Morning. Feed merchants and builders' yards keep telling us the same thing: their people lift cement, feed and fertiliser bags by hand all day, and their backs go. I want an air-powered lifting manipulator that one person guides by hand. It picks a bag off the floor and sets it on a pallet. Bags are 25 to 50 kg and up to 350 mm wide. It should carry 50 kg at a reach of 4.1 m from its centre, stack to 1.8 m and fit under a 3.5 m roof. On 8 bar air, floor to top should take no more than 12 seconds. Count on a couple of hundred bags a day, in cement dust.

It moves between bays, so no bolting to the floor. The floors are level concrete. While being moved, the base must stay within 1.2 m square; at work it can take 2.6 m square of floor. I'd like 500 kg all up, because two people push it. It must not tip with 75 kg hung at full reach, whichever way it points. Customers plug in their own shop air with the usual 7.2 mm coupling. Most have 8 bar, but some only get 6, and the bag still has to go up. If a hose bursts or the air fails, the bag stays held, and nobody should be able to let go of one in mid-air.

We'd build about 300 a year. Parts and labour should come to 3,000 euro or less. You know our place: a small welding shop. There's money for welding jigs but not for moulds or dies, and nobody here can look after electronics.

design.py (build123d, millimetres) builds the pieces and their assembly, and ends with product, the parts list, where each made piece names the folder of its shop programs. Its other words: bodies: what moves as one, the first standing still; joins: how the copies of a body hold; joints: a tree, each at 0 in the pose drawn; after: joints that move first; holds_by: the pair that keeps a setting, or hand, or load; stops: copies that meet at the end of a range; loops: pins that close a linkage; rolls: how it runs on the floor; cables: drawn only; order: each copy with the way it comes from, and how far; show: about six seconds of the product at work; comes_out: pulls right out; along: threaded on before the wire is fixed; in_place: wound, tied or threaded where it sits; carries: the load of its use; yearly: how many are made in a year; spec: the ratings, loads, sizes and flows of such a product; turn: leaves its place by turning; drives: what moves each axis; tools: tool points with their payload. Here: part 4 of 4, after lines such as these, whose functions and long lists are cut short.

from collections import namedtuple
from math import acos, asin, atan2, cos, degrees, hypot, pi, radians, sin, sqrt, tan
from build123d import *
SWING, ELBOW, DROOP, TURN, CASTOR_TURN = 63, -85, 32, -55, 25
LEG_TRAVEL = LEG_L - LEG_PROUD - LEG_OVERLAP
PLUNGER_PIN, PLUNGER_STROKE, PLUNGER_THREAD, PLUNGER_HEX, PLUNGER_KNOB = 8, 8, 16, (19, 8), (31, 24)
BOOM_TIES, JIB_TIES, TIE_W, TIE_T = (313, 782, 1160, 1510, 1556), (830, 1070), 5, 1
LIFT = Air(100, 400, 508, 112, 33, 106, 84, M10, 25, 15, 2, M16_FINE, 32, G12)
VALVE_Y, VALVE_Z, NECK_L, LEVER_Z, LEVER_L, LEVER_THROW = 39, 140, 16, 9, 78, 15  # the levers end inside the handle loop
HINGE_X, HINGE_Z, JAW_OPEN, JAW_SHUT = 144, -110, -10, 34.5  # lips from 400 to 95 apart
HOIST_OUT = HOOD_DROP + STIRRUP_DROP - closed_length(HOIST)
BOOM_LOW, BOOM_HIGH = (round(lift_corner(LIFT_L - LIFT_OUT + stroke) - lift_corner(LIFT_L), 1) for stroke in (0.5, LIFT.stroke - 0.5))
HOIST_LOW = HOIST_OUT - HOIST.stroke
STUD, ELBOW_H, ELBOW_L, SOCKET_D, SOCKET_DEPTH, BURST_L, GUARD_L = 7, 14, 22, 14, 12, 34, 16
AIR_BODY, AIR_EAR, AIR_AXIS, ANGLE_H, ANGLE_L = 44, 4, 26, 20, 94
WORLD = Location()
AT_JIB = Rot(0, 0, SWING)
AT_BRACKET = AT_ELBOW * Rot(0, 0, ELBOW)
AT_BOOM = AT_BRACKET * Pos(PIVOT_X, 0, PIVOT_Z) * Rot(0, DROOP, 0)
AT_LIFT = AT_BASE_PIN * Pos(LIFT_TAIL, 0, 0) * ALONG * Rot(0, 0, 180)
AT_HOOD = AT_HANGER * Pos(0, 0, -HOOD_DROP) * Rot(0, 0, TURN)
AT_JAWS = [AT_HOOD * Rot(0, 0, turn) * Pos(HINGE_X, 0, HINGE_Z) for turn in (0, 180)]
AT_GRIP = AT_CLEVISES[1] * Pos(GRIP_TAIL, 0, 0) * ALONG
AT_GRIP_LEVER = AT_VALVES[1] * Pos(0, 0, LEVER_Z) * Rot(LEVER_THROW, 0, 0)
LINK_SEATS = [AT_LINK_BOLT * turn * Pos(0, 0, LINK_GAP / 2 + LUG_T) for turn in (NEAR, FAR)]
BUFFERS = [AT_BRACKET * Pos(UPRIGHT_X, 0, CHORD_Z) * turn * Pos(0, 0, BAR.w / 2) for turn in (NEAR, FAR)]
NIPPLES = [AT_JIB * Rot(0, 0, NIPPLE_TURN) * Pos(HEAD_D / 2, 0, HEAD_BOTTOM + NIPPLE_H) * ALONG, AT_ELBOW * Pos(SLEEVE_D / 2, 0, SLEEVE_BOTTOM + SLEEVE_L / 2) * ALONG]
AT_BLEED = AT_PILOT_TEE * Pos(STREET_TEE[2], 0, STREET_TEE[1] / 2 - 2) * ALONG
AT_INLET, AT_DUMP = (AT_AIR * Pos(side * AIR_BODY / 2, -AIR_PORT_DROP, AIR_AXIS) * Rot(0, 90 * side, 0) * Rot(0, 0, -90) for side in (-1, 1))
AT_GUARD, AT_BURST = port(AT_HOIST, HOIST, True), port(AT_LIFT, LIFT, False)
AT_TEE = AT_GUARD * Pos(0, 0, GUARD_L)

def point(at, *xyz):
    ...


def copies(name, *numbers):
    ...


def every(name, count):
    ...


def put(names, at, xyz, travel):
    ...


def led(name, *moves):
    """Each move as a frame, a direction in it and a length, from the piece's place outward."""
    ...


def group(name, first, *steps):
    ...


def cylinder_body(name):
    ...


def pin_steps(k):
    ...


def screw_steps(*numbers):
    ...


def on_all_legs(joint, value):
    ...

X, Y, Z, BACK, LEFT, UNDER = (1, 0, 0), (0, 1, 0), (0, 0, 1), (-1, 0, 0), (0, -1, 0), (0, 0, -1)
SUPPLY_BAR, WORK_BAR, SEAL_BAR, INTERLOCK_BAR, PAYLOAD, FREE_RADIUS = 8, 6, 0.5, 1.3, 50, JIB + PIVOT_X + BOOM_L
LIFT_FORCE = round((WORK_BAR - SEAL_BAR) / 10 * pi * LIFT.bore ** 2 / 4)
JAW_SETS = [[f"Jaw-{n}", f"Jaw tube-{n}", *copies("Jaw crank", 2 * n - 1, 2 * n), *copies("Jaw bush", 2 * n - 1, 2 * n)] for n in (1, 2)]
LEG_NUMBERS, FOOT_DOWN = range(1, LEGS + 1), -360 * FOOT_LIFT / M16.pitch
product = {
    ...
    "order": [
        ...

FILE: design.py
        group("jib", "Chord-1", put("Head-1", AT_JIB, BACK, 30), put("Elbow sleeve-1", AT_JIB, X, 40), put("Root post-1", WORLD, UNDER, 20), put("Brace tail-1", WORLD, UNDER, 60),
              put("Brace-1", AT_JIB, LEFT, 60), put("Roller foot-1", WORLD, UNDER, 20), put("Roller yoke-1", AT_JIB, BACK, 20),
              *[put([f"{name} bearing {ring}-{n}" for ring in ("cup", "cone")], WORLD, side, 45) for name, n, side in (("Lower", 1, UNDER), ("Head", 1, Z), ("Elbow", 1, UNDER), ("Elbow", 2, Z))],
              put("Lower seal-1", WORLD, UNDER, 15), put("Elbow seal-1", WORLD, UNDER, 15), put("Elbow seal-2", WORLD, Z, 15),
              *[put(f"Grease nipple-{n}", at, Z, 15) for n, at in enumerate(NIPPLES, 1)],
              put("@roller 1", AT_JIB, BACK, 70), put("@roller 2", AT_JIB, BACK, 70),
              put(every("Roller bolt", 2), WORLD, Z, 100), put(every("Roller washer", 2), WORLD, UNDER, 20), put(every("Roller nut", 2), WORLD, UNDER, 20)),
        # Once the head nut is set and locked, each eccentric is turned until its roller bears on the column, and its bolt is tightened.
        put("Head spacer-1", WORLD, Z, 140), put("@jib", WORLD, Z, 320), put("Head nut-1", WORLD, Z, 45), put("Head seal-1", WORLD, Z, 35), put("Head cap-1", WORLD, Z, 40), put(["Union stem-1", "Union elbow-1"], WORLD, Z, 30),
        # Bracket
        group("bracket", "Bracket bar-1", put("Elbow pin-1", WORLD, UNDER, 50), put("Tube lid-1", AT_BRACKET, BACK, 10), put("Bracket upright-1", AT_BRACKET, X, 20),
              put("Bracket diagonal-1", AT_BRACKET, LEFT, 60), put("Tube lid-2", WORLD, Z, 10), put("Pivot lug-1", AT_BRACKET, LEFT, 10), put("Pivot lug-2", AT_BRACKET, Y, 10),
              put("Crush tube-1", AT_BRACKET, Y, 60), *[put(f"Elbow buffer-{n}", at, Z, 15) for n, at in enumerate(BUFFERS, 1)]),
        put("@bracket", WORLD, Z, 260), put("Elbow spacer-1", WORLD, UNDER, 110),
        group("link", "Link boss-1", put("Link plate-1", AT_BRACKET, LEFT, 10), put("Link plate-2", AT_BRACKET, Y, 10)),
        put("@link", WORLD, UNDER, 100), put("Elbow washer-1", WORLD, UNDER, 50), put("Elbow nut-1", WORLD, UNDER, 50),
        # The link's bolt is drawn to 80 N m once the elbow's nut is set: it then holds 15 kN by friction, of which the arm asks 5.
        *[put(f"Link washer-{n}", at, Z, 10) for n, at in enumerate(LINK_SEATS, 1)], put("Link bolt-1", LINK_SEATS[0], Z, 100), put("Link nut-1", LINK_SEATS[1], Z, 30),
        # Boom and its cylinder
        group("boom", "Boom-1", put("Boom boss-1", AT_BOOM, Y, 55), put("Rod lug-1", AT_BOOM, LEFT, 10), put("Rod lug-2", AT_BOOM, Y, 10), put("Boom bush-1", AT_BOOM, LEFT, 25), put("Boom bush-2", AT_BOOM, Y, 25)),
        put("@boom", AT_BOOM, X, 60), *pin_steps(1),
        group("lift cylinder", [*cylinder_body("Lift"), "Lift piston rod-1"], put("Lift rod nut-1", AT_LIFT, Z, 45), put("Lift rod eye-1", AT_LIFT, Z, 35), put("Burst valve-1", AT_BURST, Z, 15), put("Lift breather-1", AT_BURST, Z, 15)),
        put("@lift cylinder", WORLD, UNDER, 80), *pin_steps(0), put(every("Lug spacer", 2), AT_BOOM, UNDER, 40), *pin_steps(2),
        # Gripper
        *[group(f"jaw {n}", tube, put(near, at, LEFT, 45), put(far, at, Y, 45), put(jaw, at, (1, 0, 0.5), 30), put(first, at, LEFT, 20), put(second, at, Y, 20))
          for n, (at, (jaw, tube, near, far, first, second)) in enumerate(zip(AT_JAWS, JAW_SETS), 1)],
        group("fork", "Fork plate-1", put(every("Fork cheek", 2), AT_HOOD, BACK, 10)),
        group("grip cylinder", [*cylinder_body("Grip"), "Grip piston rod-1"], put("@fork", AT_HOOD, BACK, 10), put(every("Fork washer", 4), AT_HOOD, BACK, 25), put(every("Fork bolt", 4), AT_HOOD, BACK, 25),
              put("Rod nut-2", AT_GRIP, Z, 35), put("Rod clevis-1", AT_GRIP, Z, 25), put(["Grip check valve-1", "Grip tee-1"], WORLD, UNDER, 15)),
        group("jaws", "@grip cylinder", put("@jaw 1", AT_HOOD, X, 60), *pin_steps(4), put("@jaw 2", AT_HOOD, BACK, 60), *pin_steps(5),
              *[led(pin, (AT_HOOD, LEFT, 35), (WORLD, side, 60)) for pin, side in zip(every("Link pin", 2), (Z, UNDER))],
              put(copies("Small washer", 5, 6), AT_HOOD, Y, 25), put("Jaw link-1", AT_HOOD, Y, 25), *pin_steps(6)[1:], *pin_steps(7)[1:]),
        group("lift valve", ["Lift valve-1", "Lift lever-1"], put(["Silencer-1", "Throttle-1"], AT_HOOD, Y, 15), put("Throttle elbow-1", AT_HOOD, Y, 15), put("Port plug-1", AT_HOOD, LEFT, 15), put("Branch elbow-1", AT_HOOD, LEFT, 15)),
        group("grip valve", ["Grip valve-1", "Grip lever-1"], put(every("Exhaust throttle", 2), AT_HOOD, Y, 15), put("Throttle elbow-2", AT_HOOD, Y, 15), put(copies("Elbow fitting", 1, 2), AT_HOOD, LEFT, 15)),
        group("interlock", "Interlock valve-1", put(["Silencer-2", "Straight fitting-1"], WORLD, UNDER, 15), put("Elbow fitting-3", WORLD, UNDER, 15),
              put("Pilot tee-1", AT_HOOD, Y, 15), put("Bleed valve-1", AT_BLEED, Z, 15), put("Elbow fitting-4", AT_HOOD, Y, 15)),
        group("gripper", "Hood top-1", put("Stirrup-1", WORLD, UNDER, 20), put("Hood side-1", AT_HOOD, LEFT, 10), put("Hood side-2", AT_HOOD, Y, 10), put("Handle loop-1", AT_HOOD, X, 160),
              put("Crossbar-1", AT_HOOD, X, 30), put("Valve panel-1", AT_HOOD, BACK, 20), put(every("Grommet", 2), WORLD, Z, 15), put(every("Handle plug", 2), AT_HOOD, BACK, 15),
              put("@interlock", WORLD, UNDER, 160), *screw_steps(7, 8),
              put("@lift valve", AT_HOOD, BACK, 105), put("Valve nut-1", AT_HOOD, X, 100),
              led("@grip valve", (AT_HOOD, BACK, NECK_L + 1), (AT_GRIP_LEVER, UNDER, 90)), led("Valve nut-2", (AT_HOOD, X, NECK_L - 2), (AT_GRIP_LEVER, Z, 90)),
              put([*cylinder_body("Hoist"), "Hoist piston rod-1"], WORLD, Z, 140), *screw_steps(3, 4, 5, 6), led("Throttle-2", (AT_TEE, Z, STUD + 1), (AT_HOOD, Y, 55), (WORLD, UNDER, 70)),
              put("Hoist guard-1", AT_TEE, Z, 15), put("Tee-1", AT_TEE, Z, 15),
              put("Rod nut-1", WORLD, Z, 40), put("Hoist rod eye-1", WORLD, Z, 35), put("@jaws", WORLD, UNDER, 160), put(every("Jaw shaft", 2), AT_HOOD, Y, 240),
              put(copies("Small clip", 5, 6), AT_JAWS[0], BACK, 30), put(copies("Small clip", 7, 8), AT_JAWS[1], BACK, 30),
              put("Splitter-1", AT_HOOD, Y, 20), {"put": ["Hoist tie-1"], "in_place": "tied"}),
        put("@gripper", WORLD, UNDER, 70), put(every("Hanger spacer", 2), AT_BOOM, X, 60), *pin_steps(3),
        {"put": every("Jib tie", 2) + every("Boom tie", len(BOOM_TIES)), "in_place": "tied"},
    ],

    "show": [
        {"move": on_all_legs("plunger", PLUNGER_STROKE), "seconds": 0.1},
        {"move": {**on_all_legs("outrigger", LEG_TRAVEL), "elbow": -40, "jaws": JAW_OPEN}, "seconds": 0.9},
        {"move": {**on_all_legs("plunger", 0), **on_all_legs("foot", FOOT_DOWN), "lift": BOOM_LOW, "hanger": BOOM_LOW, "hoist.slide": HOIST_LOW, "lift lever": LEVER_THROW}, "seconds": 0.4},
        {"move": {"jaws": JAW_SHUT, "grip lever": 2 * LEVER_THROW, "lift lever": 0}, "seconds": 0.7},
        {"move": {"lift": 27, "hanger": 27, "lift lever": -LEVER_THROW}, "seconds": 1.3},
        {"move": {"hoist.slide": HOIST_OUT, "lift": 32, "hanger": 32, "swing": -30, "elbow": 20}, "seconds": 1},
        {"move": {"swing": -60, "elbow": -ELBOW, "hoist.turn": 70, "lift lever": 0}, "seconds": 0.9},
        {"move": {"hoist.slide": HOIST_LOW, "lift": 23, "hanger": 23, "lift lever": LEVER_THROW}, "seconds": 1},
        {"move": {"jaws": JAW_OPEN, "grip lever": 0, "lift lever": 0}, "seconds": 0.7},
        {"move": {"swing": 0, "elbow": 0, "lift": 0, "hanger": 0, "hoist.turn": 0, "lift lever": LEVER_THROW}, "seconds": 1.3},
        {"move": {"hoist.slide": 0, "jaws": 0, "lift lever": 0}, "seconds": 0.6},
    ],
    "spec": {
        "grams": 500000,
        "work": [{"drive": "lift stroke", "by": "fluid", "out": "lift", "travel": round(BOOM_HIGH - BOOM_LOW), "newtons": 1030000, "rated": LIFT_FORCE}],
        "flows": [{"of": "air", "bar": SUPPLY_BAR, "in": point(AT_INLET, 80, 0, ANGLE_H), "out": point(AT_DUMP, ANGLE_L - SOCKET_DEPTH / 2, 0, ANGLE_H), "bore": 4},
                  {"of": "air", "bar": WORK_BAR, "in": point(AT_BURST, 0, 0, BURST_L - SOCKET_DEPTH / 2), "out": point(AT_LIFT, 0, 0, 0.38 * LIFT.cap), "bore": 4}],
    },
}
